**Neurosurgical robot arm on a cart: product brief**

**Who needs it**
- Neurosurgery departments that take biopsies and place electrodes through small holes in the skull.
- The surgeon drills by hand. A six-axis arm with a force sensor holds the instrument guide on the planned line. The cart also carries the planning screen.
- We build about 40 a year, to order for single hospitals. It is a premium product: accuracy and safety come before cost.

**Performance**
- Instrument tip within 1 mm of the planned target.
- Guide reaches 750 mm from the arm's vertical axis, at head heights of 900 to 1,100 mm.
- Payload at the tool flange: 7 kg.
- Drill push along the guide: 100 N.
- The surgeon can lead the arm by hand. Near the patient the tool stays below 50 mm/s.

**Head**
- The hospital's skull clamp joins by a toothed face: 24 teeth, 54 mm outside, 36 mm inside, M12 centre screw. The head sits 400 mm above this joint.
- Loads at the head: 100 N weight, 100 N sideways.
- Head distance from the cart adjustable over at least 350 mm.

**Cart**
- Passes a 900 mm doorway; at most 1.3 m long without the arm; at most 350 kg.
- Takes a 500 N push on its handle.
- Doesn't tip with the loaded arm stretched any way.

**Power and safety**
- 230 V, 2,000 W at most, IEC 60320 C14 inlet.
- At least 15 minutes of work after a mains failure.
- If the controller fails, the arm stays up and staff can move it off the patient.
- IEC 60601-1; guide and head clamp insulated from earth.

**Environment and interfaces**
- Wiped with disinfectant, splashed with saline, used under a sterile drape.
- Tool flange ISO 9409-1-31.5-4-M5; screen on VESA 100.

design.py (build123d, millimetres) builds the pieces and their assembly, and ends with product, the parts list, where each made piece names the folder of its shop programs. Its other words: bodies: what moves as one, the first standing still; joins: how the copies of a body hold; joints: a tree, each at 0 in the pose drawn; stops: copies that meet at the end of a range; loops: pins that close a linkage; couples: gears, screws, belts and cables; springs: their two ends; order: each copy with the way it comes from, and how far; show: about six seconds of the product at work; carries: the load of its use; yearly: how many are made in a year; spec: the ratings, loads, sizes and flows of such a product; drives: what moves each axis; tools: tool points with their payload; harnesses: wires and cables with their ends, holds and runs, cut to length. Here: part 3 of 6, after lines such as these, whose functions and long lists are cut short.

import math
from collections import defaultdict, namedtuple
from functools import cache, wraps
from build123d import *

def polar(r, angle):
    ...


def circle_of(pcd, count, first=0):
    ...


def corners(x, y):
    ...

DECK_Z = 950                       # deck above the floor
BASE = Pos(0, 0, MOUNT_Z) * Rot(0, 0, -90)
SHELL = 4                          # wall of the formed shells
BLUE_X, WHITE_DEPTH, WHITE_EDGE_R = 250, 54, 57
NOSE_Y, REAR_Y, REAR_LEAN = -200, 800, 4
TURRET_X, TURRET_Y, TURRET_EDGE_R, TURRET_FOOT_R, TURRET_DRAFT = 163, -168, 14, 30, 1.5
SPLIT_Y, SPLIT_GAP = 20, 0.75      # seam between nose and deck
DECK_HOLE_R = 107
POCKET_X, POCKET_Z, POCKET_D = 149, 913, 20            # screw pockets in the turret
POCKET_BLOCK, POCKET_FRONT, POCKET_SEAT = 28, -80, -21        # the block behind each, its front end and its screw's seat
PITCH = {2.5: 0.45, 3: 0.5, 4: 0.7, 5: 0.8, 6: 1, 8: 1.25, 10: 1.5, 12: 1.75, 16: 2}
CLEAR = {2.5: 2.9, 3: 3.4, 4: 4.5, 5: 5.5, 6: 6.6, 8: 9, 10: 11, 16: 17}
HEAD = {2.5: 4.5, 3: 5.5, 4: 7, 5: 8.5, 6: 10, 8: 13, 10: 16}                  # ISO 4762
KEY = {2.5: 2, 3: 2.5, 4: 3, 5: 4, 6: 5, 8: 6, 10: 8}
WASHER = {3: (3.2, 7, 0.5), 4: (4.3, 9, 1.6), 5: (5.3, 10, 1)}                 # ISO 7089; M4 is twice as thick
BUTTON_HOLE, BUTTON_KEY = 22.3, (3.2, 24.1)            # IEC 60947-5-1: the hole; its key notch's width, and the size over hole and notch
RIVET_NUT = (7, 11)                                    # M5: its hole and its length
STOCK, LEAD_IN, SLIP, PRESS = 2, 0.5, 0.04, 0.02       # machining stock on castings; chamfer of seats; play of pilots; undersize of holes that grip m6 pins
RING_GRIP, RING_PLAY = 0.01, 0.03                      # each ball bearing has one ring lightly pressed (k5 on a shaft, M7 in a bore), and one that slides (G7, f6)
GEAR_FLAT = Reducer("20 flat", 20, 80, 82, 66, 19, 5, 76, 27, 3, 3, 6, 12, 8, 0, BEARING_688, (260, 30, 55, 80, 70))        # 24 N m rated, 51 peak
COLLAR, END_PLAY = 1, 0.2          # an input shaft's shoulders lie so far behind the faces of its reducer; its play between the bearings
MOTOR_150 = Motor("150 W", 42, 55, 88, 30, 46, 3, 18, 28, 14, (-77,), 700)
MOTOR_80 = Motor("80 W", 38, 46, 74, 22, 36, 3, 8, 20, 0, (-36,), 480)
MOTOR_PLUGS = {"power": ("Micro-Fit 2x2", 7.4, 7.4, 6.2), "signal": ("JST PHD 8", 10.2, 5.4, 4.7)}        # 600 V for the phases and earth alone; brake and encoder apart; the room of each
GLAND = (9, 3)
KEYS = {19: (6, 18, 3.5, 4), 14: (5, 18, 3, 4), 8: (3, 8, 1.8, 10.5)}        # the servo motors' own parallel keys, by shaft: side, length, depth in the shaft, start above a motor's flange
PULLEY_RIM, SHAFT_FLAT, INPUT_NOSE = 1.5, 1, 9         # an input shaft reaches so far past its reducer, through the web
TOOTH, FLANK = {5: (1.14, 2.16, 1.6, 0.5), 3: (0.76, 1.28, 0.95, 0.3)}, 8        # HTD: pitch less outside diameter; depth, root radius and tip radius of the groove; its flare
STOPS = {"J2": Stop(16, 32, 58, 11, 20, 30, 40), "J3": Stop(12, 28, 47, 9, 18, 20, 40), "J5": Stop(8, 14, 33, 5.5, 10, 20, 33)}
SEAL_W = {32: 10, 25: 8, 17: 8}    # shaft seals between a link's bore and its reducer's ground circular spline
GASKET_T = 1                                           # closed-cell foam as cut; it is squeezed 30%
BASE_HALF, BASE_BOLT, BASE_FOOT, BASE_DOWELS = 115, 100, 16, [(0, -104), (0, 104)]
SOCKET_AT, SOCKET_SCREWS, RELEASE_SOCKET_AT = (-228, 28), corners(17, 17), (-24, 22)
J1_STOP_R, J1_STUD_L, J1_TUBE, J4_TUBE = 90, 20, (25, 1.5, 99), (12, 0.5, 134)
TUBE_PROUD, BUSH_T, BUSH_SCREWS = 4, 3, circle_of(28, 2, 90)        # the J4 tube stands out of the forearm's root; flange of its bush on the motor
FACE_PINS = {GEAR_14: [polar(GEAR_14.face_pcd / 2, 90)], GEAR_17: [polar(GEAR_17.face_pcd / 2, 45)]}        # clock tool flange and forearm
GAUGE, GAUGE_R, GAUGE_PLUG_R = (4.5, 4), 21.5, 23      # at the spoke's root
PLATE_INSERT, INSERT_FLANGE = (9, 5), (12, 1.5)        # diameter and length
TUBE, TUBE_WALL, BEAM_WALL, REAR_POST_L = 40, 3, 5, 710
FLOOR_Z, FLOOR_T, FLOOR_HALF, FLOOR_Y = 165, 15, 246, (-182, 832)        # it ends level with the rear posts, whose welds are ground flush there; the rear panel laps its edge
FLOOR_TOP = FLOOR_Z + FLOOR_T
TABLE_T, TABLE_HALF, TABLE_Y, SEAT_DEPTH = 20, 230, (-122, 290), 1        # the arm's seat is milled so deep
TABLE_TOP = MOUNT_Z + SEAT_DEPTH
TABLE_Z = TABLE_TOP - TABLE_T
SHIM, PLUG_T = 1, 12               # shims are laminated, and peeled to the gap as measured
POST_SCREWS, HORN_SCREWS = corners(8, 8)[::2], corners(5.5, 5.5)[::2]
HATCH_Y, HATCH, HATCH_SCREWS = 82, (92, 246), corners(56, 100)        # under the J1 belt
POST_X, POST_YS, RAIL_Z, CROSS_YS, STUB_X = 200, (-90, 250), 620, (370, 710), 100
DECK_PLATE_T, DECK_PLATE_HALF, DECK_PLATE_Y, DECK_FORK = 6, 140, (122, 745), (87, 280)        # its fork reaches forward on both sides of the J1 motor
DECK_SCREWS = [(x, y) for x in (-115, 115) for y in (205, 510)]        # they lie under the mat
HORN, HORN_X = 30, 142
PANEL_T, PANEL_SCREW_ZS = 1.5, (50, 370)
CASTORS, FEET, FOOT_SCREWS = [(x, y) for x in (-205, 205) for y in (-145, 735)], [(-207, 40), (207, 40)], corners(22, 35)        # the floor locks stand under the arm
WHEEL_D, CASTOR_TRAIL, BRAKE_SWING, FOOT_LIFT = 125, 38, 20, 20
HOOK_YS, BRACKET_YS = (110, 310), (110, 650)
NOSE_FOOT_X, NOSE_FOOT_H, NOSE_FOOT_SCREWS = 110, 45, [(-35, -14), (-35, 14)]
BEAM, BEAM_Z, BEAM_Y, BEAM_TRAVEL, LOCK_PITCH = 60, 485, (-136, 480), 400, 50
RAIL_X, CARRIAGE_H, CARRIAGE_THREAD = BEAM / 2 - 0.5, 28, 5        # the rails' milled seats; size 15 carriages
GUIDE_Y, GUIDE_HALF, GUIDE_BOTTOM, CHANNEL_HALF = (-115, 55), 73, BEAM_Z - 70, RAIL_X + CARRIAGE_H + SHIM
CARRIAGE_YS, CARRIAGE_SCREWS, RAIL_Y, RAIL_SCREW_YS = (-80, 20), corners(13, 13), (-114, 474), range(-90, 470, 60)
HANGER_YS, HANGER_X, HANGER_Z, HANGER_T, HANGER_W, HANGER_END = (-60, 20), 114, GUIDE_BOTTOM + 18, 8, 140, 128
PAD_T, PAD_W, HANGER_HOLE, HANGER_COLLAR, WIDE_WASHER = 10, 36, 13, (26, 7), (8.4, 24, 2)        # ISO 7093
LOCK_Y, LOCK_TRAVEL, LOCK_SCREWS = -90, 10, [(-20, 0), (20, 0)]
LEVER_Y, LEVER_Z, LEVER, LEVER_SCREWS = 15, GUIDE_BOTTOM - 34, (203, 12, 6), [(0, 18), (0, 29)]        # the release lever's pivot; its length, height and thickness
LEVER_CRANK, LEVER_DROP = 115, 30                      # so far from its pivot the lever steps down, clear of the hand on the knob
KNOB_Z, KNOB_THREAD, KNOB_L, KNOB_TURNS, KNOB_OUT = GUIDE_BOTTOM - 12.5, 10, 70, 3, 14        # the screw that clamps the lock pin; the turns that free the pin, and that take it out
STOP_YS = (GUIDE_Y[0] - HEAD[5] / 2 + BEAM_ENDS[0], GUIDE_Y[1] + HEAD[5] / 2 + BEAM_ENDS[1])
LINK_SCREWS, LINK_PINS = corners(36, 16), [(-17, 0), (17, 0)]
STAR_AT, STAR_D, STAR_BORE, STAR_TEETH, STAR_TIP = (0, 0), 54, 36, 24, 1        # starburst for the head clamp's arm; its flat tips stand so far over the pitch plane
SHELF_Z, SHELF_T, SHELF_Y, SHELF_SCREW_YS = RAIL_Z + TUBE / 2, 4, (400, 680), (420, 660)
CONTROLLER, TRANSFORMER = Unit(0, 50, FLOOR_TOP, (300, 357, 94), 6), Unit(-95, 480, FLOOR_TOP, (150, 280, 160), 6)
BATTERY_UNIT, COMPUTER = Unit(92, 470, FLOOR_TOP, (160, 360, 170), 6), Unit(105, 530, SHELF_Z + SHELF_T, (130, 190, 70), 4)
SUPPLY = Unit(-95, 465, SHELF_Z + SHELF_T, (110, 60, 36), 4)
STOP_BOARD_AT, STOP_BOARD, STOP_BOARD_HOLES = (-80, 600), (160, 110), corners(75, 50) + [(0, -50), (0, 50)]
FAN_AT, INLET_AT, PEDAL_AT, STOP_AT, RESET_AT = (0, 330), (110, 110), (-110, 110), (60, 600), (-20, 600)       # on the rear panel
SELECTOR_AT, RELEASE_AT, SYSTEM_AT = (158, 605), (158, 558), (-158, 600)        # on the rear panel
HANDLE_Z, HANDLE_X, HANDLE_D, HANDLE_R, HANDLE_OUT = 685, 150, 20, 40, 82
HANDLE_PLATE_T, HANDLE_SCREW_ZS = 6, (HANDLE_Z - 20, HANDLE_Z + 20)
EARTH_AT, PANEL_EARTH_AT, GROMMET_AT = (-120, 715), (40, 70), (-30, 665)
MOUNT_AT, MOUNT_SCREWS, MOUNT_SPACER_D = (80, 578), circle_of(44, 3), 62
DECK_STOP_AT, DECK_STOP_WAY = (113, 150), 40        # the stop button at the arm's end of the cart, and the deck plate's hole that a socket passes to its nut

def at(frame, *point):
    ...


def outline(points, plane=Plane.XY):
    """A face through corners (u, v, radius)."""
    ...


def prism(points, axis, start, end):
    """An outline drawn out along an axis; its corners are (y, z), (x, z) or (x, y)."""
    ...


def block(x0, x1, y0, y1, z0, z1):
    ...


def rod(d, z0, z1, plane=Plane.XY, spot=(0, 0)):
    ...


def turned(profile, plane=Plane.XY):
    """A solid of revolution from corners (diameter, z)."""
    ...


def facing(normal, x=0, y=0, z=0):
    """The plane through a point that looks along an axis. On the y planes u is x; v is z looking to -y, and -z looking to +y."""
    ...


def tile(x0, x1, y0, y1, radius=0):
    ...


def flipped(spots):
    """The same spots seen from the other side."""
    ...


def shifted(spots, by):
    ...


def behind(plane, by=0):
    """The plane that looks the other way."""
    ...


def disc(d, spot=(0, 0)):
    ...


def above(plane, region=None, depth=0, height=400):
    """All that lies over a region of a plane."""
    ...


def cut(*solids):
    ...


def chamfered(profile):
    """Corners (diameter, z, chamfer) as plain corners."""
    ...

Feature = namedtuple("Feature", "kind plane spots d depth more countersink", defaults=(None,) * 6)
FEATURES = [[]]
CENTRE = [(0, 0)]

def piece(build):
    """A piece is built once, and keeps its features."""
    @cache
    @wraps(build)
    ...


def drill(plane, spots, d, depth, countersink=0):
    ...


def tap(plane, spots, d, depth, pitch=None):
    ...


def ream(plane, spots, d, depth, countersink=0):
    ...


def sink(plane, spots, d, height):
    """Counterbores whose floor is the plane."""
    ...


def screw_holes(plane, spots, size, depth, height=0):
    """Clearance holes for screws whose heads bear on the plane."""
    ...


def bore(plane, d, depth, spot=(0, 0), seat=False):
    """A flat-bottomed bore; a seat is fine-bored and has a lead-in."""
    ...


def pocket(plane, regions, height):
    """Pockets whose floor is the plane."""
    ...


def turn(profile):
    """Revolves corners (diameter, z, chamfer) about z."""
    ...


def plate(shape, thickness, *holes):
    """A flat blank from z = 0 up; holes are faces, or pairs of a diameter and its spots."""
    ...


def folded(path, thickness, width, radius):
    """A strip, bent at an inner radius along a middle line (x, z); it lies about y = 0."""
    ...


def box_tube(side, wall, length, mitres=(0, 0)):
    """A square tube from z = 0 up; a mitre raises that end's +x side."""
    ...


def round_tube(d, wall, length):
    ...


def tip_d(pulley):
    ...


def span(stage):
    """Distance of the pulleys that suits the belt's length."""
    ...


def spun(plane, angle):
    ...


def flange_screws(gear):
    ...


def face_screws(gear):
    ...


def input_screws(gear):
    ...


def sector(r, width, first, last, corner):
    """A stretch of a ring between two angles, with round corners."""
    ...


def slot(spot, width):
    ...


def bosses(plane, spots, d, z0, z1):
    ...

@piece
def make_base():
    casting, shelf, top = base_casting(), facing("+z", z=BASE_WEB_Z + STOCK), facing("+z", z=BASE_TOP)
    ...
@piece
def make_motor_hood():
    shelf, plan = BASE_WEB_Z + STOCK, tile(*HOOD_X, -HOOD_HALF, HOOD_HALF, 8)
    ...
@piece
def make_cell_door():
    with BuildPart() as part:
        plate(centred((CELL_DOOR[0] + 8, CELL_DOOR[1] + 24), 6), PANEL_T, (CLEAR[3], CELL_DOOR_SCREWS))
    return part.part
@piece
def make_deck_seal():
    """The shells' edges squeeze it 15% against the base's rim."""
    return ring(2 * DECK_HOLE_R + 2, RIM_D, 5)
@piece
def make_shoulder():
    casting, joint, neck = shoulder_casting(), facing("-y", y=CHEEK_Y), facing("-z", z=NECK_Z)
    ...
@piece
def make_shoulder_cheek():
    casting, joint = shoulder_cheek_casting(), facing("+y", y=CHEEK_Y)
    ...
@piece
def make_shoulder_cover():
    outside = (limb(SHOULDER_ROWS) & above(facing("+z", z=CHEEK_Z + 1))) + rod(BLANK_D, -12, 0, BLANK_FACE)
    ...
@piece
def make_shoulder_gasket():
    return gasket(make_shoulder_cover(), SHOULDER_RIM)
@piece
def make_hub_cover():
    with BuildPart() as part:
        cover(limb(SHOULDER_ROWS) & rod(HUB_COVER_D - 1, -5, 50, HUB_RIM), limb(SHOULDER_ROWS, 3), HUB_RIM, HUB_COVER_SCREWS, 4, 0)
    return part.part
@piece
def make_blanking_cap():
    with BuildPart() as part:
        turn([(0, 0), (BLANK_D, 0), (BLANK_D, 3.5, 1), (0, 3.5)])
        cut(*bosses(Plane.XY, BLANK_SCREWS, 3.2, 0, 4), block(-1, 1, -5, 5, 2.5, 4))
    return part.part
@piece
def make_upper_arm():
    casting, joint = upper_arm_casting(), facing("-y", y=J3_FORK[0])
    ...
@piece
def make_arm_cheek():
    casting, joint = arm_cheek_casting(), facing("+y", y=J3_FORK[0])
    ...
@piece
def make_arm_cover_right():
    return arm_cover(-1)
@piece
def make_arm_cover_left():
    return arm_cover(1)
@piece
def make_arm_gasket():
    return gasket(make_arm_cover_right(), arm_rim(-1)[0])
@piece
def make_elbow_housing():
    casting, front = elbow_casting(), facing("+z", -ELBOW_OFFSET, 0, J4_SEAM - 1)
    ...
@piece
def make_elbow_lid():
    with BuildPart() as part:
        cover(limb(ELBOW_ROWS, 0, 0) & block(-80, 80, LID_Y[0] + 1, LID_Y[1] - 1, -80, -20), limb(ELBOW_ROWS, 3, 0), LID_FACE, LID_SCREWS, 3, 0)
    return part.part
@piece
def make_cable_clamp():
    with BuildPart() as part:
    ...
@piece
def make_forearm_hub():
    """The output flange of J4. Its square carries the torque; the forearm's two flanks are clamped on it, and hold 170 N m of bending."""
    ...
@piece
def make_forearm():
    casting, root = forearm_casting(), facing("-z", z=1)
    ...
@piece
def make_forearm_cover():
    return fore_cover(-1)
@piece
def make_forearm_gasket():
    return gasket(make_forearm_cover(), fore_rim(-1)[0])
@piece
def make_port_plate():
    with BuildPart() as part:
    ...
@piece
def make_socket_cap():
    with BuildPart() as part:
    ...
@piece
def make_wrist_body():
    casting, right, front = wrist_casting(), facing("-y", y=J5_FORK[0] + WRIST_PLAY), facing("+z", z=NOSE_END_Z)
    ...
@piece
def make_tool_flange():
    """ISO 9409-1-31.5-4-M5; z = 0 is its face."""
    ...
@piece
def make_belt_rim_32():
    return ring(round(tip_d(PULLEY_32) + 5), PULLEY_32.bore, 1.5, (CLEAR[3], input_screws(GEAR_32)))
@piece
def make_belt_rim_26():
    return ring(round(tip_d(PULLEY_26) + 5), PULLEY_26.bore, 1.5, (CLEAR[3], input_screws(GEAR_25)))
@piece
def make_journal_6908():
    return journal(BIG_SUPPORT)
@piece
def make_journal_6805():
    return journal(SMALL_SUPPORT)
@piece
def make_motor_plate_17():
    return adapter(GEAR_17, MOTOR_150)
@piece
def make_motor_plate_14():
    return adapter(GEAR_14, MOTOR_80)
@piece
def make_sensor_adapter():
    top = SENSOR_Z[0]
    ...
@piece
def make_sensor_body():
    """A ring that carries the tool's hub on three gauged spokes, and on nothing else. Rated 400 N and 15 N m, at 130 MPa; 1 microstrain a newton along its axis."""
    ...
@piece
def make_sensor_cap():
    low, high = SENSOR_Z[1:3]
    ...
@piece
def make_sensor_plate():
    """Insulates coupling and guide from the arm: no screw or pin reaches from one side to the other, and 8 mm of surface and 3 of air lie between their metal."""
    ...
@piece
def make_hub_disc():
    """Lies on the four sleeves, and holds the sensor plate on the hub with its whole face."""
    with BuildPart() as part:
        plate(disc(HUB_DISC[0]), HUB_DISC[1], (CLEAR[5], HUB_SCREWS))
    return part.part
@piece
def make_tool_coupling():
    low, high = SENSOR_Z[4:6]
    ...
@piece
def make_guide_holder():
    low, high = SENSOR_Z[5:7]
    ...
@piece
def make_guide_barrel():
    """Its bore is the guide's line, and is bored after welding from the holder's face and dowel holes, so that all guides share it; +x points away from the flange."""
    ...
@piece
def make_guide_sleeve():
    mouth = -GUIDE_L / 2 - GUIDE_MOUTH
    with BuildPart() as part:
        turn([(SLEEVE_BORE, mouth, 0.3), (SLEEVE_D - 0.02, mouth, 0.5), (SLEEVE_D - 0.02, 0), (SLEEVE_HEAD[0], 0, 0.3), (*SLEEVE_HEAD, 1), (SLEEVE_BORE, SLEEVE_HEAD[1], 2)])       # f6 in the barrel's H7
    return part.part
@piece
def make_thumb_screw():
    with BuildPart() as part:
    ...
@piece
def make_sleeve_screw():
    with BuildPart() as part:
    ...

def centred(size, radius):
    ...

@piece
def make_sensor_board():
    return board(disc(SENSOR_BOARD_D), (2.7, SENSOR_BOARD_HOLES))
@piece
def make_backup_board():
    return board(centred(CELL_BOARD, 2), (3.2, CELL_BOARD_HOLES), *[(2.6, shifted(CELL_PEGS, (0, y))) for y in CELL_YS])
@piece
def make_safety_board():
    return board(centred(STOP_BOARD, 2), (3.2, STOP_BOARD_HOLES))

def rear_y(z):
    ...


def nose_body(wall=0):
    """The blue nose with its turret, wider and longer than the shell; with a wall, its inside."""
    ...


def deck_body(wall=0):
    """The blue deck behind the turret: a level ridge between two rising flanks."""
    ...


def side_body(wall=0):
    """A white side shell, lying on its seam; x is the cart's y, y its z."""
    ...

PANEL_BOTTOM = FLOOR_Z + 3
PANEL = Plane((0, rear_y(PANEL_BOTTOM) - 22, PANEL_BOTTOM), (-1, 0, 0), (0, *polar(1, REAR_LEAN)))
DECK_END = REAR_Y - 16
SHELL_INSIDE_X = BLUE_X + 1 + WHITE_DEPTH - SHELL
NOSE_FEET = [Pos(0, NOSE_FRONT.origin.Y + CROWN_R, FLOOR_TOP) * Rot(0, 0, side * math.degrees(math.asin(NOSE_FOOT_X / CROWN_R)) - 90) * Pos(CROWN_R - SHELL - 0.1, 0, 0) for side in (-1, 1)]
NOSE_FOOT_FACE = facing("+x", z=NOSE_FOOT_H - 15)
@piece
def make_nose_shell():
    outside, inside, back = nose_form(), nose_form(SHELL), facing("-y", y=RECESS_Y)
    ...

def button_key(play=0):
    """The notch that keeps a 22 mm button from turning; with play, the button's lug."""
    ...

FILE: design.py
@piece
def make_deck_shell():
    top, holes = facing("+z", z=DECK_Z), ((2 * DECK_HOLE_R, (0, 0)), (44, GROMMET_AT), (MOUNT_SPACER_D + 2, MOUNT_AT), (BUTTON_HOLE, DECK_STOP_AT))
    with BuildPart() as part:
        add(deck_body() & block(-BLUE_X, BLUE_X, SPLIT_Y + SPLIT_GAP, DECK_END, DECK_Z - 130, 1000))
        cut(deck_body(SHELL))
        pocket(behind(top, -0.5), [disc(d, *flipped([spot])) for d, spot in holes] + [Pos(*flipped([DECK_STOP_AT])) * Rot(0, 0, 180) * button_key()], SHELL + 1.5)
        drill(top, DECK_SCREWS, CLEAR[4], SHELL + 1, countersink=9.2)
    return part.part


DECK_SEAM = facing("-y", y=SPLIT_Y + SPLIT_GAP)


@piece
def make_seam_gasket():
    """Cut to the deck's front edge, which squeezes it 25% against the nose."""
    edge = make_deck_shell().faces().filter_by(DECK_SEAM).group_by(Axis.Y)[0].sort_by(Axis.X)[-1]
    with BuildPart() as part:
        plate(edge.moved(DECK_SEAM.location.inverse()), GASKET_T)
    return part.part


@piece
def make_mount_spacer():
    """Stands in the shell's hole, so that the monitor's post is clamped on steel."""
    with BuildPart() as part:
        plate(disc(MOUNT_SPACER_D), SHELL, (CLEAR[6], MOUNT_SCREWS))
    return part.part


@cache
def side_shell():
    return (side_body() & above(Plane.XY, disc(4000))) - side_body(SHELL)


@piece
def make_side_shell_left():
    with BuildPart() as part:
        add(side_shell())
    return part.part


@piece
def make_side_shell_right():
    with BuildPart() as part:
        mirror(side_shell(), Plane.YZ)
    return part.part


# The two screw pockets are alike: each leans with the turret's wall, and one is turned over.
POCKETS = [Pos(side * POCKET_X, 0, POCKET_Z) * Rot(0, 90 - side * (90 + TURRET_DRAFT), 0) for side in (1, -1)]


@piece
def make_screw_pocket():
    """A block of the shell's own plastic, cut to the turret's inside and cemented to it behind the oval opening."""
    half = POCKET_BLOCK / 2
    wall = (nose_body(SHELL).moved(POCKETS[0].inverse()) & outline(tile(-50, 50, POCKET_FRONT - 30, SPLIT_Y + 30))).face()
    with BuildPart() as part:
        add(block(-half, half, POCKET_FRONT, SPLIT_Y, -half, half))
        sink(facing("-y", y=POCKET_SEAT), CENTRE, POCKET_D, POCKET_SEAT - POCKET_FRONT)
        drill(facing("+y", y=SPLIT_Y), CENTRE, CLEAR[6], SPLIT_Y - POCKET_SEAT + 1)
        pocket(Plane.XY.offset(-half), [(outline(tile(-45, 45, POCKET_FRONT - 25, SPLIT_Y + 25)) - Pos(-0.05, 0) * wall).face()], POCKET_BLOCK)
    return part.part


@piece
def make_nose_foot():
    """An angle from the floor plate to the nose's skirt; x = 0 is the shell's inside."""
    with BuildPart() as part:
        folded([(-48, 1.5), (-1.5, 1.5), (-1.5, NOSE_FOOT_H)], 3, 50, 3)
        drill(Plane.XY.offset(3), NOSE_FOOT_SCREWS, CLEAR[5], 4)
        drill(NOSE_FOOT_FACE, CENTRE, RIVET_NUT[0], 4)
    return part.part


@piece
def make_shell_hook():
    """Hangs over a side rail; x = 0 is the shell's inside, z = 0 the rail's top."""
    lip = POST_X - TUBE / 2 - SHELL_INSIDE_X - 2
    with BuildPart() as part:
        folded([(lip, -18), (lip, 1.5), (-1.5, 1.5), (-1.5, 80)], 3, 50, 3)
    return part.part


BRACKET_SCREW_X = FLOOR_HALF - 16


@piece
def make_shell_bracket():
    with BuildPart() as part:
        folded([(BRACKET_SCREW_X - SHELL_INSIDE_X - 16, 1.5), (-48, 1.5), (-1.5, 48), (-1.5, 120)], 3, 50, 3)
        drill(Plane.XY.offset(3), [(BRACKET_SCREW_X - SHELL_INSIDE_X, 0)], RIVET_NUT[0], 4)
    return part.part


PANEL_SCREWS, HANDLE_SCREWS = ([(x, z) for x in (-POST_X, POST_X) for z in heights] for heights in (PANEL_SCREW_ZS, HANDLE_SCREW_ZS))
HANDLE_ENDS = [(-HANDLE_X, HANDLE_Z), (HANDLE_X, HANDLE_Z)]
FAN_SCREWS, INLET_SCREWS = corners(52.5, 52.5), [(0, -20), (0, 20)]


@piece
def make_rear_panel():
    up = lambda z: round((z - PANEL_BOTTOM) / math.cos(math.radians(REAR_LEAN)), 1)
    side = [(BLUE_X - 1, 0, 3), (BLUE_X - 1, up(DECK_Z - 19), 3), (TURRET_X - 20, up(DECK_Z - SHELL - 2), 0)]
    vents = [outline(tile(-half, half, z - 2, z + 2, 2)) for z, half in [(FAN_AT[1] + 7 * k, round(math.sqrt(57 ** 2 - (7 * k) ** 2))) for k in range(-7, 8)]]
    vents += [outline(tile(x - 60, x + 60, z - 3, z + 3, 3)) for x in (-80, 80) for z in range(470, 531, 15)]
    buttons = [Pos(spot) * (disc(BUTTON_HOLE) + button_key()).face() for spot in (STOP_AT, RESET_AT, SELECTOR_AT, RELEASE_AT, SYSTEM_AT)]
    with BuildPart() as part:
        plate(outline(side + [(-x, z, r) for x, z, r in side[::-1]]), PANEL_T, *vents, *buttons, Pos(INLET_AT) * centred((56, 29), 1.5), (CLEAR[5], PANEL_SCREWS + HANDLE_SCREWS + [PANEL_EARTH_AT]),
              (CLEAR[4], shifted(FAN_SCREWS, FAN_AT)), (CLEAR[3], shifted(INLET_SCREWS, INLET_AT)), (16.3, [PEDAL_AT]), (CLEAR[8], HANDLE_ENDS))
    return part.part


@piece
def make_handle_plate():
    """Leads the push on the handle past the thin panel into the rear posts."""
    with BuildPart() as part:
        plate(Pos(0, HANDLE_Z) * centred((2 * POST_X + TUBE, 70), 10), HANDLE_PLATE_T, (CLEAR[6], HANDLE_SCREWS), (CLEAR[8], HANDLE_ENDS))
    return part.part


@piece
def make_handle():
    with BuildPart() as part:
        with BuildLine(Plane.XZ) as path:
            FilletPolyline((-HANDLE_X, 0), (-HANDLE_X, HANDLE_OUT), (HANDLE_X, HANDLE_OUT), (HANDLE_X, 0), radius=HANDLE_R)
        sweep(disc(HANDLE_D, (-HANDLE_X, 0)), path.wire())
        tap(facing("-z"), [(-HANDLE_X, 0), (HANDLE_X, 0)], 8, 18)
    return part.part

# ================================================================ chassis
REAR_POST = PANEL.location * Pos(0, 0, -TUBE / 2) * Rot(-90, 0, 0) * Rot(0, 0, -90)       # z up the post, x to the rear
REAR_POST_FOOT = (FLOOR_TOP - REAR_POST.position.Z) / math.cos(math.radians(REAR_LEAN))
REAR_RAIL_END = rear_y(RAIL_Z) - 22 - TUBE / math.cos(math.radians(REAR_LEAN))
DECK_PLATE_Z = DECK_Z - SHELL - DECK_PLATE_T
HANGER_SCREWS = [(x, y) for x in (-HANGER_X, HANGER_X) for y in HANGER_YS]
TABLE_SCREWS = [spot for x in (-POST_X, POST_X) for y in POST_YS for spot in shifted(POST_SCREWS, (x, y))]
HORNS = [(x, SPLIT_Y + HORN / 2) for x in (-HORN_X, HORN_X)]


def unit_screws(unit):
    return corners(unit.size[0] / 2 - 15, unit.size[1] / 2 + 9)


def unit_holes(plane, units, depth):
    for unit in units:
        tap(plane, shifted(unit_screws(unit), unit[:2]), unit.screw, depth)


@piece
def make_floor_plate():
    top = Plane.XY.offset(FLOOR_T)
    with BuildPart() as part:
        plate(outline(tile(-FLOOR_HALF, FLOOR_HALF, *FLOOR_Y, 15)), FLOOR_T, (CLEAR[16], CASTORS))
        tap(top, [spot for foot in FEET for spot in shifted(FOOT_SCREWS, foot)], 8, FLOOR_T + 3)
        drill(top, [EARTH_AT], CLEAR[5], FLOOR_T + 1)
        unit_holes(top, (CONTROLLER, TRANSFORMER, BATTERY_UNIT), FLOOR_T + 3)
        drill(top, [(x * BRACKET_SCREW_X, y) for x in (-1, 1) for y in BRACKET_YS], 6.5, FLOOR_T + 1)
        tap(top, [at(foot, *spot)[:2] for foot in NOSE_FEET for spot in NOSE_FOOT_SCREWS], 5, FLOOR_T + 2)
    return part.part


@piece
def make_reference_plate():
    """Screwed to the posts, not welded: the arm's seat stays flat, and its pin holes true, as one set-up cuts them."""
    under, seat = facing("-z"), Plane.XY.offset(TABLE_T - SEAT_DEPTH)
    with BuildPart() as part:
        plate(outline(tile(-TABLE_HALF, TABLE_HALF, *TABLE_Y, 15)), TABLE_T, Pos(0, HATCH_Y) * centred(HATCH, 15))
        tap(facing("-z", y=HATCH_Y), HATCH_SCREWS, 4, 8)
        drill(under, flipped(TABLE_SCREWS), CLEAR[8], TABLE_T + 1)
        drill(under, flipped([spot for horn in HORNS for spot in shifted(HORN_SCREWS, horn)]), CLEAR[5], TABLE_T + 1)
        tap(under, corners(BASE_BOLT, BASE_BOLT), 10, TABLE_T + 3)
        tap(under, flipped(HANGER_SCREWS), 8, TABLE_T + 3)
        pocket(seat, [outline(tile(-BASE_HALF - 7, BASE_HALF + 7, TABLE_Y[0] - 25, TABLE_Y[1] + 25, 11))], SEAT_DEPTH)
        ream(seat, [at(BASE, *spot)[:2] for spot in BASE_DOWELS], 8 - PRESS, 12)
    return part.part


def tube_plug(side, wall, spots, size):
    plate(centred((side - 2 * wall - 0.2, side - 2 * wall - 0.2), 3), PLUG_T)
    tap(Plane.XY.offset(PLUG_T), spots, size, PLUG_T + 3)


@piece
def make_post_plug():
    with BuildPart() as part:
        tube_plug(TUBE, TUBE_WALL, POST_SCREWS, 8)
    return part.part


@piece
def make_turret_plug():
    with BuildPart() as part:
        tube_plug(HORN, TUBE_WALL, HORN_SCREWS, 5)
    return part.part


@piece
def make_post_shim():
    with BuildPart() as part:
        plate(centred((TUBE, TUBE), 4), SHIM, (CLEAR[8], POST_SCREWS))
    return part.part


@piece
def make_belt_hatch():
    """The J1 belt is tensioned and changed through it. A new belt goes over the harness's lower ends: the sockets' inserts unclip inward, and the plugs
    of J1 and the backup board are pulled through the cell door, while the encoders' capacitors keep their counts."""
    with BuildPart() as part:
        plate(centred((HATCH[0] + 36, HATCH[1] + 16), 8), PANEL_T, (CLEAR[4], HATCH_SCREWS))
    return part.part


@piece
def make_deck_plate():
    side = [(*DECK_FORK, 15), (DECK_FORK[0], DECK_PLATE_Y[0], 8), (DECK_PLATE_HALF, DECK_PLATE_Y[0], 8), (DECK_PLATE_HALF, DECK_PLATE_Y[1], 15)]
    with BuildPart() as part:
        plate(outline(side + [(-x, y, r) for x, y, r in side[::-1]]), DECK_PLATE_T, disc(60, GROMMET_AT), disc(DECK_STOP_WAY, DECK_STOP_AT), (CLEAR[6], shifted(MOUNT_SCREWS, MOUNT_AT)))
        tap(Plane.XY.offset(DECK_PLATE_T), DECK_SCREWS, 4, DECK_PLATE_T + 2)
    return part.part


def member(length, mitres=(0, 0)):
    with BuildPart() as part:
        box_tube(TUBE, TUBE_WALL, length, mitres)
        drill(facing("+y", y=TUBE / 2, z=length / 2), CENTRE, 4, TUBE_WALL + 1)        # vent for welding
    return part.part


@piece
def make_post():
    return member(TABLE_Z - SHIM - FLOOR_TOP)


@piece
def make_front_rail():
    return member(POST_YS[1] - POST_YS[0] - TUBE)


@piece
def make_cross_rail():
    return member(2 * POST_X - TUBE)


@piece
def make_deck_post():
    return member(DECK_PLATE_Z - RAIL_Z - TUBE / 2)


@piece
def make_rear_rail():
    start = POST_YS[1] + TUBE / 2
    with BuildPart() as part:
        box_tube(TUBE, TUBE_WALL, REAR_RAIL_END - start, (0, -REAR_LEAN))
        drill(facing("+x", TUBE / 2), [(0, y - start) for y in SHELF_SCREW_YS], RIVET_NUT[0], TUBE_WALL + 1)
    return part.part


@piece
def make_rear_post():
    with BuildPart() as part:
        box_tube(TUBE, TUBE_WALL, REAR_POST_L, (-REAR_LEAN, 0))
        drill(facing("+x", TUBE / 2), [(0, z - REAR_POST_FOOT) for z in PANEL_SCREW_ZS + HANDLE_SCREW_ZS], RIVET_NUT[0], TUBE_WALL + 1)
    return part.part


@piece
def make_turret_post():
    with BuildPart() as part:
        box_tube(HORN, TUBE_WALL, POCKET_Z + 16 - TABLE_TOP)
        drill(facing("-y", y=-HORN / 2), [(side * (POCKET_X - HORN_X), POCKET_Z - TABLE_TOP) for side in (-1, 1)], RIVET_NUT[0], TUBE_WALL + 1)
    return part.part


@piece
def make_shelf():
    top = Plane.XY.offset(SHELF_T)
    with BuildPart() as part:
        plate(outline(tile(-POST_X - 15, POST_X + 15, *SHELF_Y, 5)), SHELF_T, (CLEAR[6], [(x, y) for x in (-POST_X, POST_X) for y in SHELF_SCREW_YS]))
        unit_holes(top, (COMPUTER, SUPPLY), SHELF_T + 2)
        tap(top, shifted(STOP_BOARD_HOLES, STOP_BOARD_AT), 3, SHELF_T + 2)
    return part.part


# ================================================================ head support; only its end shows
BEAM_BOTTOM, BEAM_END = BEAM_Z - BEAM / 2, facing("-y", y=BEAM_Y[0], z=BEAM_Z)
END_PLATE_W, END_PLATE_T, END_SCREWS, END_SCREW_SEAT = 96, 40, corners(17, 17), 19
FLUSH_SINK = 13.8                  # countersink for ISO 10642 M6: under the wound, screw heads lie flush and wipe clean
HANGER_Y = sum(HANGER_YS) / 2
HANGER_HOLES = [(HANGER_X, y - HANGER_Y) for y in HANGER_YS]
LOCK_FACE = facing("-z", y=LOCK_Y, z=GUIDE_BOTTOM)
LOCK_ROOM, LOCK_CAP_T, LOCK_CAP_Y, LOCK_STEM, LOCK_TAIL, LEVER_PIN = 27, 25, (-24, 16), 16, 42, 5
LOCK_COLLAR, LOCK_SEAT, LEVER_SCREW_SEAT = (22, 26), 11.6, 22        # the pin's collar stays clear of the block, so that its cone bears in the beam's countersunk seat
DIMPLE_D, DIMPLE_DROP, KNOB_POINT = 9, 0.5, 2.5        # the dimple in the pin's stem lies lower than the screw, whose point therefore lifts the pin
KNOB = facing("-y", y=LOCK_Y - LOCK_STEM / 2 + (DIMPLE_D - KNOB_POINT) / 2 - DIMPLE_DROP - KNOB_L, z=KNOB_Z)
LEVER_PIVOT = facing("-x", LEVER[2] / 2, LEVER_Y, LEVER_Z)
LINK_T, STAR_H, TOMMY_L = 22, 4, 40


def carriage_screws(side):
    return [(y + u, BEAM_Z * side + v) for y in CARRIAGE_YS for u, v in CARRIAGE_SCREWS]


@piece
def make_guide_block():
    top = BEAM_Z + BEAM / 2
    with BuildPart() as part:
        add(block(-GUIDE_HALF, GUIDE_HALF, *GUIDE_Y, GUIDE_BOTTOM, top))
        pocket(facing("+z", z=BEAM_BOTTOM - 3), [outline(tile(-CHANNEL_HALF, CHANNEL_HALF, GUIDE_Y[0] - 15, GUIDE_Y[1] + 15, 11))], BEAM + 3)
        for side, normal in ((-1, "-x"), (1, "+x")):
            flank = facing(normal, side * GUIDE_HALF)
            screw_holes(flank.offset(-8), carriage_screws(side), 4, 9, 8)
            tap(flank, [(y, HANGER_Z * side) for y in HANGER_YS], 8, 18)
        bore(LOCK_FACE, 25, LOCK_ROOM)
        ream(LOCK_FACE.offset(-LOCK_ROOM), CENTRE, 12, 12)
        tap(LOCK_FACE, LOCK_SCREWS + flipped(shifted(LEVER_SCREWS, (0, LEVER_Y - LOCK_Y))), 5, 13)
    return part.part


@piece
def make_carriage_shim():
    """Fills what is left between two carriages and the block's wall, so that their screws don't strain the rails."""
    with BuildPart() as part:
        plate(outline(tile(CARRIAGE_YS[0] - 22, CARRIAGE_YS[1] + 22, -19, 19, 3)), SHIM, (CLEAR[4], carriage_screws(0)))
    return part.part


@piece
def make_hanger():
    """An angle bracket from its pad under the reference plate down to the guide block."""
    x, top = GUIDE_HALF + HANGER_T / 2, TABLE_Z - PAD_T
    with BuildPart() as part:
        folded([(x, GUIDE_BOTTOM), (x, top - HANGER_T / 2), (HANGER_END, top - HANGER_T / 2)], HANGER_T, HANGER_W, 10)
        drill(facing("+x", GUIDE_HALF + HANGER_T), [(y, HANGER_Z) for _, y in HANGER_HOLES], CLEAR[8], HANGER_T + 1)
        drill(facing("+z", z=top), HANGER_HOLES, HANGER_HOLE, HANGER_T + 1)
    return part.part


@piece
def make_hanger_pad():
    """Insulates a hanger from the reference plate."""
    with BuildPart() as part:
        add(block(HANGER_END - PAD_W, HANGER_END, -HANGER_W / 2, HANGER_W / 2, -PAD_T, 0))
        drill(Plane.XY, HANGER_HOLES, HANGER_HOLE, PAD_T + 0.5)
    return part.part


@piece
def make_hanger_bush():
    """Insulates a hanger from its screw, and reaches on into the pad; z = 0 is the hanger's underside."""
    (collar, thick), top = HANGER_COLLAR, HANGER_T + PAD_T - 1
    with BuildPart() as part:
        turn([(CLEAR[8], -thick), (collar, -thick, 0.3), (collar, 0, 0.3), (HANGER_HOLE - 0.2, 0), (HANGER_HOLE - 0.2, top, 0.5), (CLEAR[8], top)])
    return part.part


@piece
def make_beam():
    """z runs back from its front end; +y is its underside."""
    length, along = BEAM_Y[1] - BEAM_Y[0], lambda y: y - BEAM_Y[0]
    under = facing("+y", y=BEAM / 2)
    with BuildPart() as part:
        box_tube(BEAM, BEAM_WALL, length)
        for side, normal in ((-1, "-x"), (1, "+x")):
            seat = facing(normal, side * RAIL_X)
            pocket(seat, [outline(tile(-11, 11, *sorted((-side * 20, side * (length + 20)))))], BEAM / 2 - RAIL_X)
            tap(seat, [(0, side * along(y)) for y in RAIL_SCREW_YS], 4, 7)
        tap(under, [(0, -along(y)) for y in STOP_YS], 5, 7)
        ream(under, [(0, -along(LOCK_Y + step)) for step in range(0, BEAM_TRAVEL + 1, LOCK_PITCH)], 10, 7, countersink=LOCK_SEAT)
    return part.part


@piece
def make_beam_plug():
    with BuildPart() as part:
        tube_plug(BEAM, BEAM_WALL, END_SCREWS, 6)
        ream(Plane.XY.offset(PLUG_T), LINK_PINS, 6.02, PLUG_T + 1)
    return part.part


@piece
def make_end_plate():
    """Fills the window in the recess when the beam is in; its top lies level with the beam's and the head link's."""
    top = Plane.XY.offset(END_PLATE_T)
    with BuildPart() as part:
        extrude(centred((END_PLATE_W, BEAM), 0), END_PLATE_T)
        screw_holes(Plane.XY.offset(END_SCREW_SEAT), END_SCREWS, 6, END_SCREW_SEAT + 0.5, END_PLATE_T - END_SCREW_SEAT)
        tap(top, LINK_SCREWS, 6, 12)
        for face in (top, facing("-z")):
            ream(face, LINK_PINS, 6 - PRESS, 8)
    return part.part


def starburst(plane):
    """Radial teeth with flanks at 45 degrees, whose roots run to the middle of the pitch plane."""
    ends = [(r, STAR_TIP + r * math.pi / (2 * STAR_TEETH)) for r in (STAR_BORE / 2 - 0.5, STAR_D / 2 + 0.5)]
    groove = Solid.make_loft([outline([(0, -depth), (depth + 0.1, 0.1), (-depth - 0.1, 0.1)], Plane.YZ.offset(r)).outer_wire() for r, depth in ends], ruled=True)
    for k in range(STAR_TEETH):
        cut(groove.moved(plane.location * Rot(0, 0, k * 360 / STAR_TEETH)))
    FEATURES[-1].append(Feature("teeth", plane, CENTRE, depth=ends[1][1], more=(STAR_TEETH, ends)))


@piece
def make_head_link():
    """The tommy screw draws the head clamp's toothed arm into the starburst: to turn, the arm would have to lift 2 mm against the screw. Two dowels lead the torque on into the beam."""
    top, body = Plane.XY.offset(LINK_T + STAR_H), Plane.XY.offset(LINK_T)
    with BuildPart() as part:
        extrude(centred((END_PLATE_W, BEAM), 0), LINK_T + STAR_H)
        pocket(body, [(disc(160, STAR_AT) - disc(STAR_D, STAR_AT)).face()], STAR_H)
        bore(top, STAR_BORE, STAR_H, STAR_AT)
        starburst(top.shift_origin(top.from_local_coords(STAR_AT)))
        drill(body, LINK_SCREWS, CLEAR[6], LINK_T + 1, countersink=FLUSH_SINK)
        tap(body, [STAR_AT], 12, LINK_T + 4)
        ream(facing("-z"), flipped(LINK_PINS), 6.02, 9)
    return part.part


def lever_fork(half, end):
    """Under the guide block: a slot for the release lever, and the hole of a pin across it."""
    floor, gap = LEVER_Z - GUIDE_BOTTOM + LEVER[1] / 2 + 2, LEVER[2] / 2 + 0.3
    pocket(facing("-z", z=floor), [outline(tile(-gap, gap, -end, 20, 3.1))], LOCK_TAIL + floor)
    ream(facing("+x", half, 0, LEVER_Z - GUIDE_BOTTOM), CENTRE, LEVER_PIN - PRESS, 2 * half + 1)


@piece
def make_lever_block():
    with BuildPart() as part:
        add(block(-10, 10, -8, 36, -LOCK_TAIL, 0))
        lever_fork(10, 11)
        screw_holes(facing("-z", z=-LEVER_SCREW_SEAT), flipped(LEVER_SCREWS), 5, LEVER_SCREW_SEAT + 1, LOCK_TAIL - LEVER_SCREW_SEAT)
    return part.part


@piece
def make_lock_lever():
    """Pulls the lock pin down along its axis, once the knob has let it go; 20 N at the grip."""
    length, height, thickness = LEVER
    half, skew = height / 2, height / 2 * math.tan(math.radians(22.5))
    upper, lower = ([(7, side * half, 3), (side * skew - LEVER_CRANK, side * half, 6), (side * skew - LEVER_CRANK - LEVER_DROP, LEVER_DROP + side * half, 6), (-length, LEVER_DROP + side * half, 3)]
                    for side in (-1, 1))
    with BuildPart() as part:
        plate(outline(lower + upper[::-1]), thickness, slot((LOCK_Y - LEVER_Y, 0), LEVER_PIN + 0.3))
        ream(Plane.XY.offset(thickness), CENTRE, LEVER_PIN + 0.03, thickness + 1)
    return part.part


@piece
def make_lever_grip():
    length, height, thickness = LEVER
    with BuildPart() as part:
        add(prism(tile(-length - 3, 32 - length, -height / 2 - 2.5, height / 2 + 2.5, 4), "z", -10, thickness + 10))
        cut(block(-length, 0, -height / 2 - 0.1, height / 2 + 0.1, -0.1, thickness + 0.1))
    return part.part


@piece
def make_lock_pin():
    """z = 0 is the guide block's underside. Its plain tip bars the beam, and the cone under the tip takes up the play."""
    beam, (under, over) = BEAM_BOTTOM - GUIDE_BOTTOM, LOCK_COLLAR
    with BuildPart() as part:
        turn([(0, -LOCK_TAIL), (LOCK_STEM - 0.06, -LOCK_TAIL, 0.5), (LOCK_STEM - 0.06, LOCK_TRAVEL), (19, LOCK_TRAVEL), (19, under), (24, under, 0.3), (24, over, 0.3), (11.94, over),
              *[(d, beam + (LOCK_SEAT - d) / 2) for d in (11.94, 9.95)], (9.95, beam + BEAM_WALL), (8, beam + BEAM_WALL + 3), (0, beam + BEAM_WALL + 3)])
        lever_fork(LOCK_STEM / 2, 20)
        drill(facing("-y", y=-LOCK_STEM / 2, z=KNOB_Z - DIMPLE_DROP - GUIDE_BOTTOM), CENTRE, 3, 5, countersink=DIMPLE_D)
    return part.part


@piece
def make_lock_cap():
    """The pin's second guide. The knob's screw presses the stem against its wall and the cone into the beam, and bars the lever until it is backed off."""
    under = facing("-z", z=-LOCK_CAP_T)
    with BuildPart() as part:
        add(block(-28, 28, *LOCK_CAP_Y, -LOCK_CAP_T, 0))
        drill(under, LOCK_SCREWS, CLEAR[5], LOCK_CAP_T + 1)
        ream(under, CENTRE, LOCK_STEM, LOCK_CAP_T + 1)
        tap(facing("-y", y=LOCK_CAP_Y[0], z=KNOB_Z - GUIDE_BOTTOM), CENTRE, KNOB_THREAD, 21)
    return part.part


LOCK_SPRING = {"wire": 1.6, "outer": 23, "active_coils": 3, "free_length": 30, "fitted_length": LOCK_COLLAR[0]}


@piece
def make_lock_spring():
    with BuildPart() as part:
        round_tube(LOCK_SPRING["outer"], LOCK_SPRING["wire"], LOCK_SPRING["fitted_length"])
    return part.part


def cable_tube(size):
    """Keeps the harness off the fast shaft that it passes through."""
    with BuildPart() as part:
        round_tube(*size)
    return part.part


@piece
def make_cable_tube_25():
    return cable_tube(J1_TUBE)


@piece
def make_cable_tube_12():
    return cable_tube(J4_TUBE)


def trumpet(outer, z):
    """A rounded mouth that covers the end of the J4 tube, which lies under z."""
    inner = J4_TUBE[0] - 2 * J4_TUBE[1]
    return [(outer, z + 3, 0.5), (inner, z + 3, 2.5), (inner, z)]


@piece
def make_tube_bush():
    """Sits in the back of the J4 motor, and centres the tube's far end in the rotor."""
    bore_d, spigot = J4_TUBE[0] + 0.4, MOTOR_150.shaft + 0.8
    with BuildPart() as part:
        add(turned([(bore_d + 1, -2), (spigot, -2), (spigot, 0), (36, 0), (36, BUSH_T), (18, BUSH_T), *trumpet(18, BUSH_T + 1), (bore_d, BUSH_T + 1), (bore_d, -1)]))
        cut(*bosses(Plane.XY, BUSH_SCREWS, CLEAR[3], 0, BUSH_T))
    return part.part


@piece
def make_tube_mouth():
    with BuildPart() as part:
        add(turned([(J4_TUBE[0] + 0.2, 0), (18, 0), *trumpet(18, TUBE_PROUD), (J4_TUBE[0] + 0.2, TUBE_PROUD)]))
    return part.part


# ================================================================ bought pieces
def lathe(profile, *cutters):
    with BuildPart() as part:
        add(turned(profile))
        if cutters:
            cut(*cutters)
    return part.part


def hexagon(across, z0, z1):
    return prism(circle_of(across / math.cos(math.pi / 6), 6), "z", z0, z1)


def female(d, plane, spots, depth):
    return [{"male": False, "d": d, "pitch": PITCH[d], "from": tuple(plane.from_local_coords(s)), "to": tuple(plane.from_local_coords((*s, -depth)))} for s in spots]


def male(d, z0, z1, pitch=None):
    return [{"male": True, "d": d, "pitch": pitch or PITCH[d], "from": (0, 0, z0), "to": (0, 0, z1)}]


@cache
def make_screw(d, length):
    return lathe([(0, -length), (d * 0.78, -length), (d, d * 0.11 - length), (d, 0), (HEAD[d], 0), (HEAD[d], d * 0.9), (HEAD[d] * 0.9, d), (0, d)], hexagon(KEY[d], d * 0.45, d))


@cache
def make_countersunk_screw(d, length):
    return lathe([(0, -length), (0.8 * d, -length), (d, 0.1 * d - length), (d, -0.62 * d), (2.24 * d, 0), (0, 0)], hexagon(KEY[d] - 0.5, -0.44 * d, 0))


@cache
def make_tapping_screw():
    return lathe([(0, -9.5), (2.9, -8), (2.9, 0), (5.6, 0), (5.6, 2.2, 1.2), (0, 2.2)], block(-1.5, 1.5, -0.3, 0.3, 1, 3), block(-0.3, 0.3, -1.5, 1.5, 1, 3))


@cache
def make_set_screw(d, length):
    return lathe([(0, -length), (d * 0.78, -length), (d, d * 0.11 - length), (d, 0), (0, 0)], hexagon(d / 2, -2, 0))


@cache
def make_dowel(d, length):
    return lathe(chamfered([(0, 0), (d, 0, 0.5), (d, length, 0.5), (0, length)]))


@cache
def make_diamond_pin():
    """Its head bears along x only, so the pitch of the two pins is free."""
    with BuildPart() as part:
        add(make_dowel(8, 20))
        cut(*[prism([(-5, side * 0.6), (0, side * 3), (5, side * 0.6), (5, side * 5), (-5, side * 5)], "z", 12, 20) for side in (-1, 1)])
    return part.part


@cache
def make_nut(d, across, height):
    with BuildPart() as part:
        add(hexagon(across, 0, height))
        Hole(d / 2)
    return part.part


@cache
def make_sleeve(inner, outer, z0, z1):
    return lathe([(inner, z0), (outer, z0), (outer, z1), (inner, z1)])


def make_washer(d):
    return make_sleeve(*WASHER[d][:2], 0, WASHER[d][2])


def make_rivet_nut():
    return make_sleeve(5, RIVET_NUT[0], -RIVET_NUT[1], 0)


@cache
def make_flanged_insert():
    (d, length), (flange, thick) = PLATE_INSERT, INSERT_FLANGE
    return lathe([(5, -length), (d, -length), (d, 0), (flange, 0), (flange, thick), (5, thick)])


@cache
def make_spacer():
    with BuildPart() as part:
        add(hexagon(5.5, 0, 10))
        add(rod(3, -6, 0))
        cut(rod(3, 3, 10))
    return part.part


def raceway(s, play=0):
    """The line between a bearing's two rings; the row of balls is drawn as a ridge on the inner one"""
    d = s.bore + 0.32 * (s.outer - s.bore) + play
    return [(d, 0), (d, s.width / 4), (d + s.width / 2, s.width / 2), (d, 3 * s.width / 4), (d, s.width)]


def make_bearing_inner(s):
    return lathe([(s.bore, 0), *raceway(s), (s.bore, s.width)])


def make_bearing_outer(s):
    return lathe([(s.outer, 0), (s.outer, s.width), *raceway(s, 0.1)[::-1]])


@cache
def make_buffer(joint):
    """A straight bar, drawn as it lies in its groove."""
    stop = STOPS[joint]
    with BuildPart() as part:
        extrude(sector(stop.r, stop.pin + 1.9, -stop.buffer / 2, stop.buffer / 2, 3.5), stop.groove - 1, dir=(0, 0, 1))
    return part.part


@cache
def make_shaft_seal(g):
    """Its closed face lies on z = 0; the lip is drawn a little into what it runs on."""
    w = SEAL_W[g.size]
    return lathe([(g.small + 1, 0), (g.outer, 0), (g.outer, 0.5 - w), (g.outer - 1, -w), (g.outer - 4, -w), (g.outer - 4, -2), (g.small + 4, -2), (g.small + 4, 1 - w),
                  (g.small + 1, 1 - w), (g.small - 0.3, 2 - w)])


@cache
def make_key(shaft, less=0):
    """It lies as in a shaft along z, from z = 0 up; its P9 seat is a little less wide."""
    side, length, depth, _ = KEYS[shaft]
    half = (side - less) / 2
    with BuildPart() as part:
        add(prism(tile(-half, half, 0, length, half), "x", shaft / 2 - depth, shaft / 2 - depth + side))
    return part.part


def key_top(shaft):
    return shaft / 2 - KEYS[shaft][2] + KEYS[shaft][0]


def set_screw_face(size):
    return facing("+x", size.hub_d / 2, 0, size.hub_l / 2)


@cache
def make_pulley(size, gear=None):
    """HTD pulley with one rim. On a reducer it has a spigot and four screw holes, on a shaft a keyway."""
    rim, tip = size.hub_l + PULLEY_RIM, tip_d(size) / 2
    top, (_, depth, root_r, tip_r) = rim + size.width, TOOTH[size.pitch]
    low = root_r * math.tan(math.radians(45 - FLANK / 2)) + 0.05
    high = low + depth * math.tan(math.radians(FLANK))
    groove = [(math.sqrt(tip ** 2 - high ** 2), -high, tip_r), (tip - depth, -low, root_r)]
    groove += [(x, -y, r) for x, y, r in groove[::-1]]
    with BuildPart() as part:
        add(prism([(*at(Rot(0, 0, (k + 0.5) * 360 / size.teeth), x, y)[:2], r) for k in range(size.teeth) for x, y, r in groove], "z", rim, top))
        add(rod(round(2 * tip + 5), size.hub_l, rim))
        if size.hub_l:
            add(rod(size.hub_d, 0, size.hub_l))
            cut(rod(4, -size.hub_d / 2, 0, set_screw_face(size)))
        if gear:
            add(rod(gear.bore - SLIP, -2, 0))
            cut(*bosses(Plane.XY, input_screws(gear), CLEAR[3], 0, top))
        else:
            cut(block(0, key_top(size.bore) + 0.2, -KEYS[size.bore][0] / 2, KEYS[size.bore][0] / 2, 0, top))
        cut(rod(size.bore, -2, top))
    return part.part


@cache
def make_stud_buffer():
    return lathe([(0, -J1_STUD_L), (8, -J1_STUD_L), (8, 0), (14, 0), (14, 9, 1), (0, 9)])


# A reducer stands on its circular spline's face, z = 0; the flange with the crossed roller bearing is on top.
def gear_sizes(g):
    """The splines' pitch diameter, the bearing's race, the top of the toothed rings, and the foot of the flange."""
    return round(g.size * 2.54), g.small - 3, g.length - g.flange - 0.5, g.length - g.flange


def gear_flange_holes(g):
    return circle_of(g.flange_pcd, g.count) if g is GEAR_FLAT else flange_screws(g)


def gear_mouth(g):
    """The opening round the input shaft; the flat unit carries its two bearings there itself."""
    return g.bearing.outer + 2 * (g is not GEAR_FLAT) if g.bearing else g.shaft + 0.4

@cache
def make_circular_spline(g):
    teeth, _, top, _ = gear_sizes(g)
    floor = 4 if g.face_pcd > teeth else 8.5
    return lathe([(gear_mouth(g), 0), (g.small - 1, 0), (g.small - SLIP, 0.5), (g.small - SLIP, top), (teeth + 0.4, top), (teeth + 0.4, floor), (gear_mouth(g), floor)],
                 *bosses(Plane.XY, face_screws(g), g.face_screw, 0, 2.5 * g.face_screw), *bosses(Plane.XY, FACE_PINS.get(g, ()), 3.02, 0, 5))


@cache
def make_flexspline(g):
    teeth, _, top, _ = gear_sizes(g)
    mouth, hat, hole = 4.5 if g.face_pcd > teeth else 9, g.length - 1.5, gear_mouth(g)
    hub = [(hole, g.length - g.bearing.width), (hole + 8, g.length - g.bearing.width), (hole + 20, hat)] if g is GEAR_FLAT else [(hole, hat)]
    return lathe([(teeth - 1.6, mouth), (teeth, mouth), (teeth, hat), (g.outer - SLIP, hat), (g.outer - SLIP, g.length - 0.4), (g.outer - 1, g.length), (hole, g.length),
                  *hub, (teeth - 1.6, hat)], *bosses(Plane.XY, gear_flange_holes(g), CLEAR[g.screw], top, g.length))


@cache
def make_roller_ring_inner(g):
    teeth, race, top, foot = gear_sizes(g)
    middle, roller = foot + g.flange / 2 - 0.8, g.flange / 4
    return lathe([(teeth + 1, top), (race - 0.1, top), (race - 0.1, middle - roller), (race + 2 * roller - 0.1, middle), (race - 0.1, middle + roller),
                  (race - 0.1, g.length - 1.8), (teeth + 1, g.length - 1.8)])


@cache
def make_roller_ring_outer(g):
    _, race, _, foot = gear_sizes(g)
    middle, roller, hat = foot + g.flange / 2 - 0.8, g.flange / 4, g.length - 1.5
    return lathe([(race, foot), (g.outer - SLIP, foot), (g.outer - SLIP, hat), (race, hat), (race, middle + roller), (race + 2 * roller, middle), (race, middle - roller)],
                 *bosses(Plane.XY, gear_flange_holes(g), CLEAR[g.screw], 0, g.length))


def shaft_flat(d, z0, z1, play=0):
    return block(d / 2 - SHAFT_FLAT + play, d, -d, d, z0, z1)


STUB_L, STUB_KEY_Z = 12, GEAR_FLAT.length + 3.5


@cache
def make_wave_generator(g):
    teeth = gear_sizes(g)[0]
    low = 5 if g.face_pcd > teeth else 9.3
    cam = lambda d, width: [(d, low), (teeth - 2, low), (teeth - 2, low + width), (d, low + width)]
    if g is GEAR_FLAT:                                 # a keyed stub for the pulley
        collar, w = g.shaft + 2, g.bearing.width
        return lathe([(0, 0), (g.shaft, 0), (g.shaft, w), (collar, w), *cam(collar, 4), (collar, g.length - w), (g.shaft, g.length - w), (g.shaft, g.length + STUB_L), (0, g.length + STUB_L)],
                     Pos(0, 0, STUB_KEY_Z) * make_key(g.shaft, PRESS))
    if not g.bearing:                                  # a bore with a flat for the motor's shaft
        return lathe([(0, 0.5), (g.shaft, 0.5), *cam(g.shaft, teeth / 7), (g.shaft, g.length), (0, g.length)], rod(g.bore, 0, g.length) - shaft_flat(g.bore, 0, g.length, 0.02))
    seat, collar, back = g.shaft + RING_GRIP, g.shaft + 3, g.length + COLLAR
    return lathe(chamfered([(g.bore, -INPUT_NOSE), (seat, -INPUT_NOSE, 0.5), (seat, COLLAR), (collar, COLLAR), *cam(collar, teeth / 7), (collar, back), (seat, back),
                            (seat, back + g.bearing.width - 1, 0.5), (g.bore, back + g.bearing.width - 1)]), *bosses(Plane.XY, input_screws(g), 3, -INPUT_NOSE, 0))


# A motor hangs under its flange, z = 0; its outlets look to +x.
def motor_part(m, z0, z1, inner, round_d=0):
    body = rod(round_d, z0, z1) if round_d else rod(m.corner, z0, z1) & block(-m.side / 2, m.side / 2, -m.side / 2, m.side / 2, z0, z1)
    for z, (_, wide, high, deep) in zip(m.outlets, MOTOR_PLUGS.values()):
        if z0 < z < z1:
            body = body + rod(GLAND[0], -2, GLAND[1], outlet(m, z)) if has_leads(m) else body - above(outlet(m, z), centred((wide, high), 0), deep, 5)
    return body - inner


def motor_ends(m):
    return -round(m.length * 0.56), -round(m.length * 0.8)


def has_leads(m):
    return len(m.outlets) == 1


def outlet(m, z):
    return facing("+x", m.side / 2 - (0 if z > motor_ends(m)[1] else 2), 0, z)


@cache
def make_stator(m):
    end = motor_ends(m)[0]
    with BuildPart() as part:
        add(motor_part(m, end, 0, rod(m.side * 0.56, end + 5, -8)))
        add(rod(m.pilot - SLIP, 0, 2.5))
        cut(rod(m.shaft + 0.1, end, 3), *bosses(Plane.XY, circle_of(m.pcd, 4, 45), m.screw, -2.5 * m.screw, 0))
    return part.part


@cache
def make_rotor(m):
    end, drum = motor_ends(m)[0], m.side * 0.56 - 1
    return lathe([(m.bore, 3 - m.length), (m.shaft, 3 - m.length), (m.shaft, end + 5.1), (drum, end + 5.1), (drum, -8.1), (m.shaft - 0.02, -8.1), (m.shaft - 0.02, m.shaft_l), (m.bore, m.shaft_l)],
                 shaft_flat(m.shaft, 3.5, m.shaft_l) if m in (MOTOR_150, MOTOR_80) else Pos(0, 0, KEYS[m.shaft][3]) * make_key(m.shaft, PRESS))


@cache
def make_brake(m):
    first, last = motor_ends(m)
    with BuildPart() as part:
        add(motor_part(m, last, first, rod(m.shaft + 0.4, last, first)))
    return part.part


@cache
def make_encoder(m):
    first = motor_ends(m)[1]
    with BuildPart() as part:
        add(motor_part(m, -m.length, first, turned([(0, 2 - m.length - 3 * bool(m.bore)), (m.shaft + 1, 2 - m.length - 3 * bool(m.bore)), (m.shaft + 1, first), (0, first)]), m.side - 4))
        if m.bore:
            cut(*bosses(Plane.XY, BUSH_SCREWS, 3, -m.length, 7 - m.length))
    return part.part


@cache
def make_belt(stage):
    def loop(grown):
        big, small = tip_d(stage.pulley) / 2 + grown, tip_d(stage.pinion) / 2 + grown
        a = 90 - math.degrees(math.asin((big - small) / span(stage)))
        near, far = [polar(big, t) for t in (a, 180, -a)], shifted([polar(small, t) for t in (-a, 0, a)], (span(stage), 0))
        return Face(Wire([Edge.make_three_point_arc(*near), Edge.make_line(near[2], far[0]), Edge.make_three_point_arc(*far), Edge.make_line(far[2], near[0])]))
    with BuildPart() as part:
        extrude((loop(0.34 * stage.pulley.pitch) - loop(0.01)).face(), stage.pulley.width - 2 + (stage.pulley.pitch == 3), dir=(0, 0, 1))
    return part.part


@cache
def make_base_socket():
    with BuildPart() as part:
        extrude(centred((44, 44), 5), 4)
        add([rod(33, -14, 0), rod(36, 4, 18)])
        cut(rod(32, 4, 18) - rod(26, 4, 17), *bosses(Plane.XY, SOCKET_SCREWS, CLEAR[3], 0, 4))
    return part.part


@cache
def make_sensor_socket():
    with BuildPart() as part:
        add([rod(8, -7, 0), hexagon(13, 0, 3), rod(12, 3, 10)])
    return part.part


BOOT_Z, BOOT_R, BOOT_BEND, BOOT_TURN = 36, 24, 30, -50        # the sensor plug's soft bend relief, as the hanging cable bends it
BOOT = spun(Plane.XY.offset(BOOT_Z), BOOT_TURN)
SENSOR_PLUG_END, ANGLED_PLUG_END = Plane(BOOT.location * Pos(BOOT_R, 0) * Rot(0, BOOT_BEND, 0) * Pos(-BOOT_R, 0)), facing("+y", y=32, z=22)


@cache
def make_sensor_plug():
    with BuildPart() as part:
        add(turned([(0, 10), (12, 10), (12, 3.5), (15, 3.5), (15, 15), (12, 16), (14, 18), (14, 32), (11, BOOT_Z), (0, BOOT_Z)]))
        add(Solid.revolve(disc(9), BOOT_BEND, Axis((BOOT_R, 0, 0), (0, 1, 0))).moved(BOOT.location))
        cut(*bosses(Plane.XY, circle_of(15, 10, 9), 2.4, 20, 30))
    return part.part


@cache
def make_angled_plug():
    with BuildPart() as part:
        add(turned([(0, 10), (12, 10), (12, 3.5), (15, 3.5), (15, 29, 2), (0, 29)]))
        add(turned([(0, -32), (12, -32), (12, -14), (9, 0), (0, 0)], ANGLED_PLUG_END))
    return part.part


@cache
def make_gauge():
    with BuildPart() as part:
        extrude(centred(GAUGE, 0), 0.3)
    return part.part


# A castor hangs under z = 0, its wheel trails to +x.
CASTOR_AXLE = facing("+y", CASTOR_TRAIL, 0, WHEEL_D / 2 - FLOOR_Z)
BRAKE_PIVOT = Pos(62, 0, -60) * Rot(0, -15, 0)


@cache
def make_castor_stem():
    return lathe([(0, -30), (26, -30), (26, -24), (20, -24), (20, -8), (50, -8), (50, 0), (16, 0), (16, 36), (0, 36)])


@cache
def make_castor_fork():
    axle = CASTOR_AXLE.origin
    with BuildPart() as part:
        add(turned([(0, -40), (40, -40), (52, -30), (52, -8.1), (0, -8.1)]))
        add(prism([(-22, -34), (-22, axle.Z - 26, 40), (axle.X + 45, axle.Z - 26, 25), (axle.X + 45, -50, 30), (20, -34)], "y", -13, 13))
        add(turned([(0, -30), (18, -30), (18, -26), (12, -26), (12, 26), (18, 26), (18, 30), (0, 30)], CASTOR_AXLE))
        cut(turned([(0, -30.1), (26.1, -30.1), (26.1, -23.9), (20.1, -23.9), (20.1, 0), (0, 0)]))
        cut(*[BRAKE_PIVOT * Rot(0, angle, 0) * block(-14, 60, -5, 5, -6, 40) for angle in (0, BRAKE_SWING)])
        add(BRAKE_PIVOT * rod(6, -6, 6, facing("+y")))
    return part.part


@cache
def make_castor_pedal():
    """Trodden down, it locks wheel and swivel, and stays so until it is lifted."""
    with BuildPart() as part:
        add([prism(tile(-11, 40, -6, 6, 2), "y", -4.8, 4.8), prism(tile(36, 60, -28, 28, 6), "z", 0, 6)])
        cut(rod(6.1, -6, 6, facing("+y")))
    return part.part


@cache
def make_castor_wheel():
    return lathe([(0, 30.1), (18.1, 30.1), (18.1, 25.9), (12.1, 25.9), (12.1, 13.5), (WHEEL_D - 20, 13.5), (WHEEL_D - 20, 35), (60, 39, 60), (0, 39)])
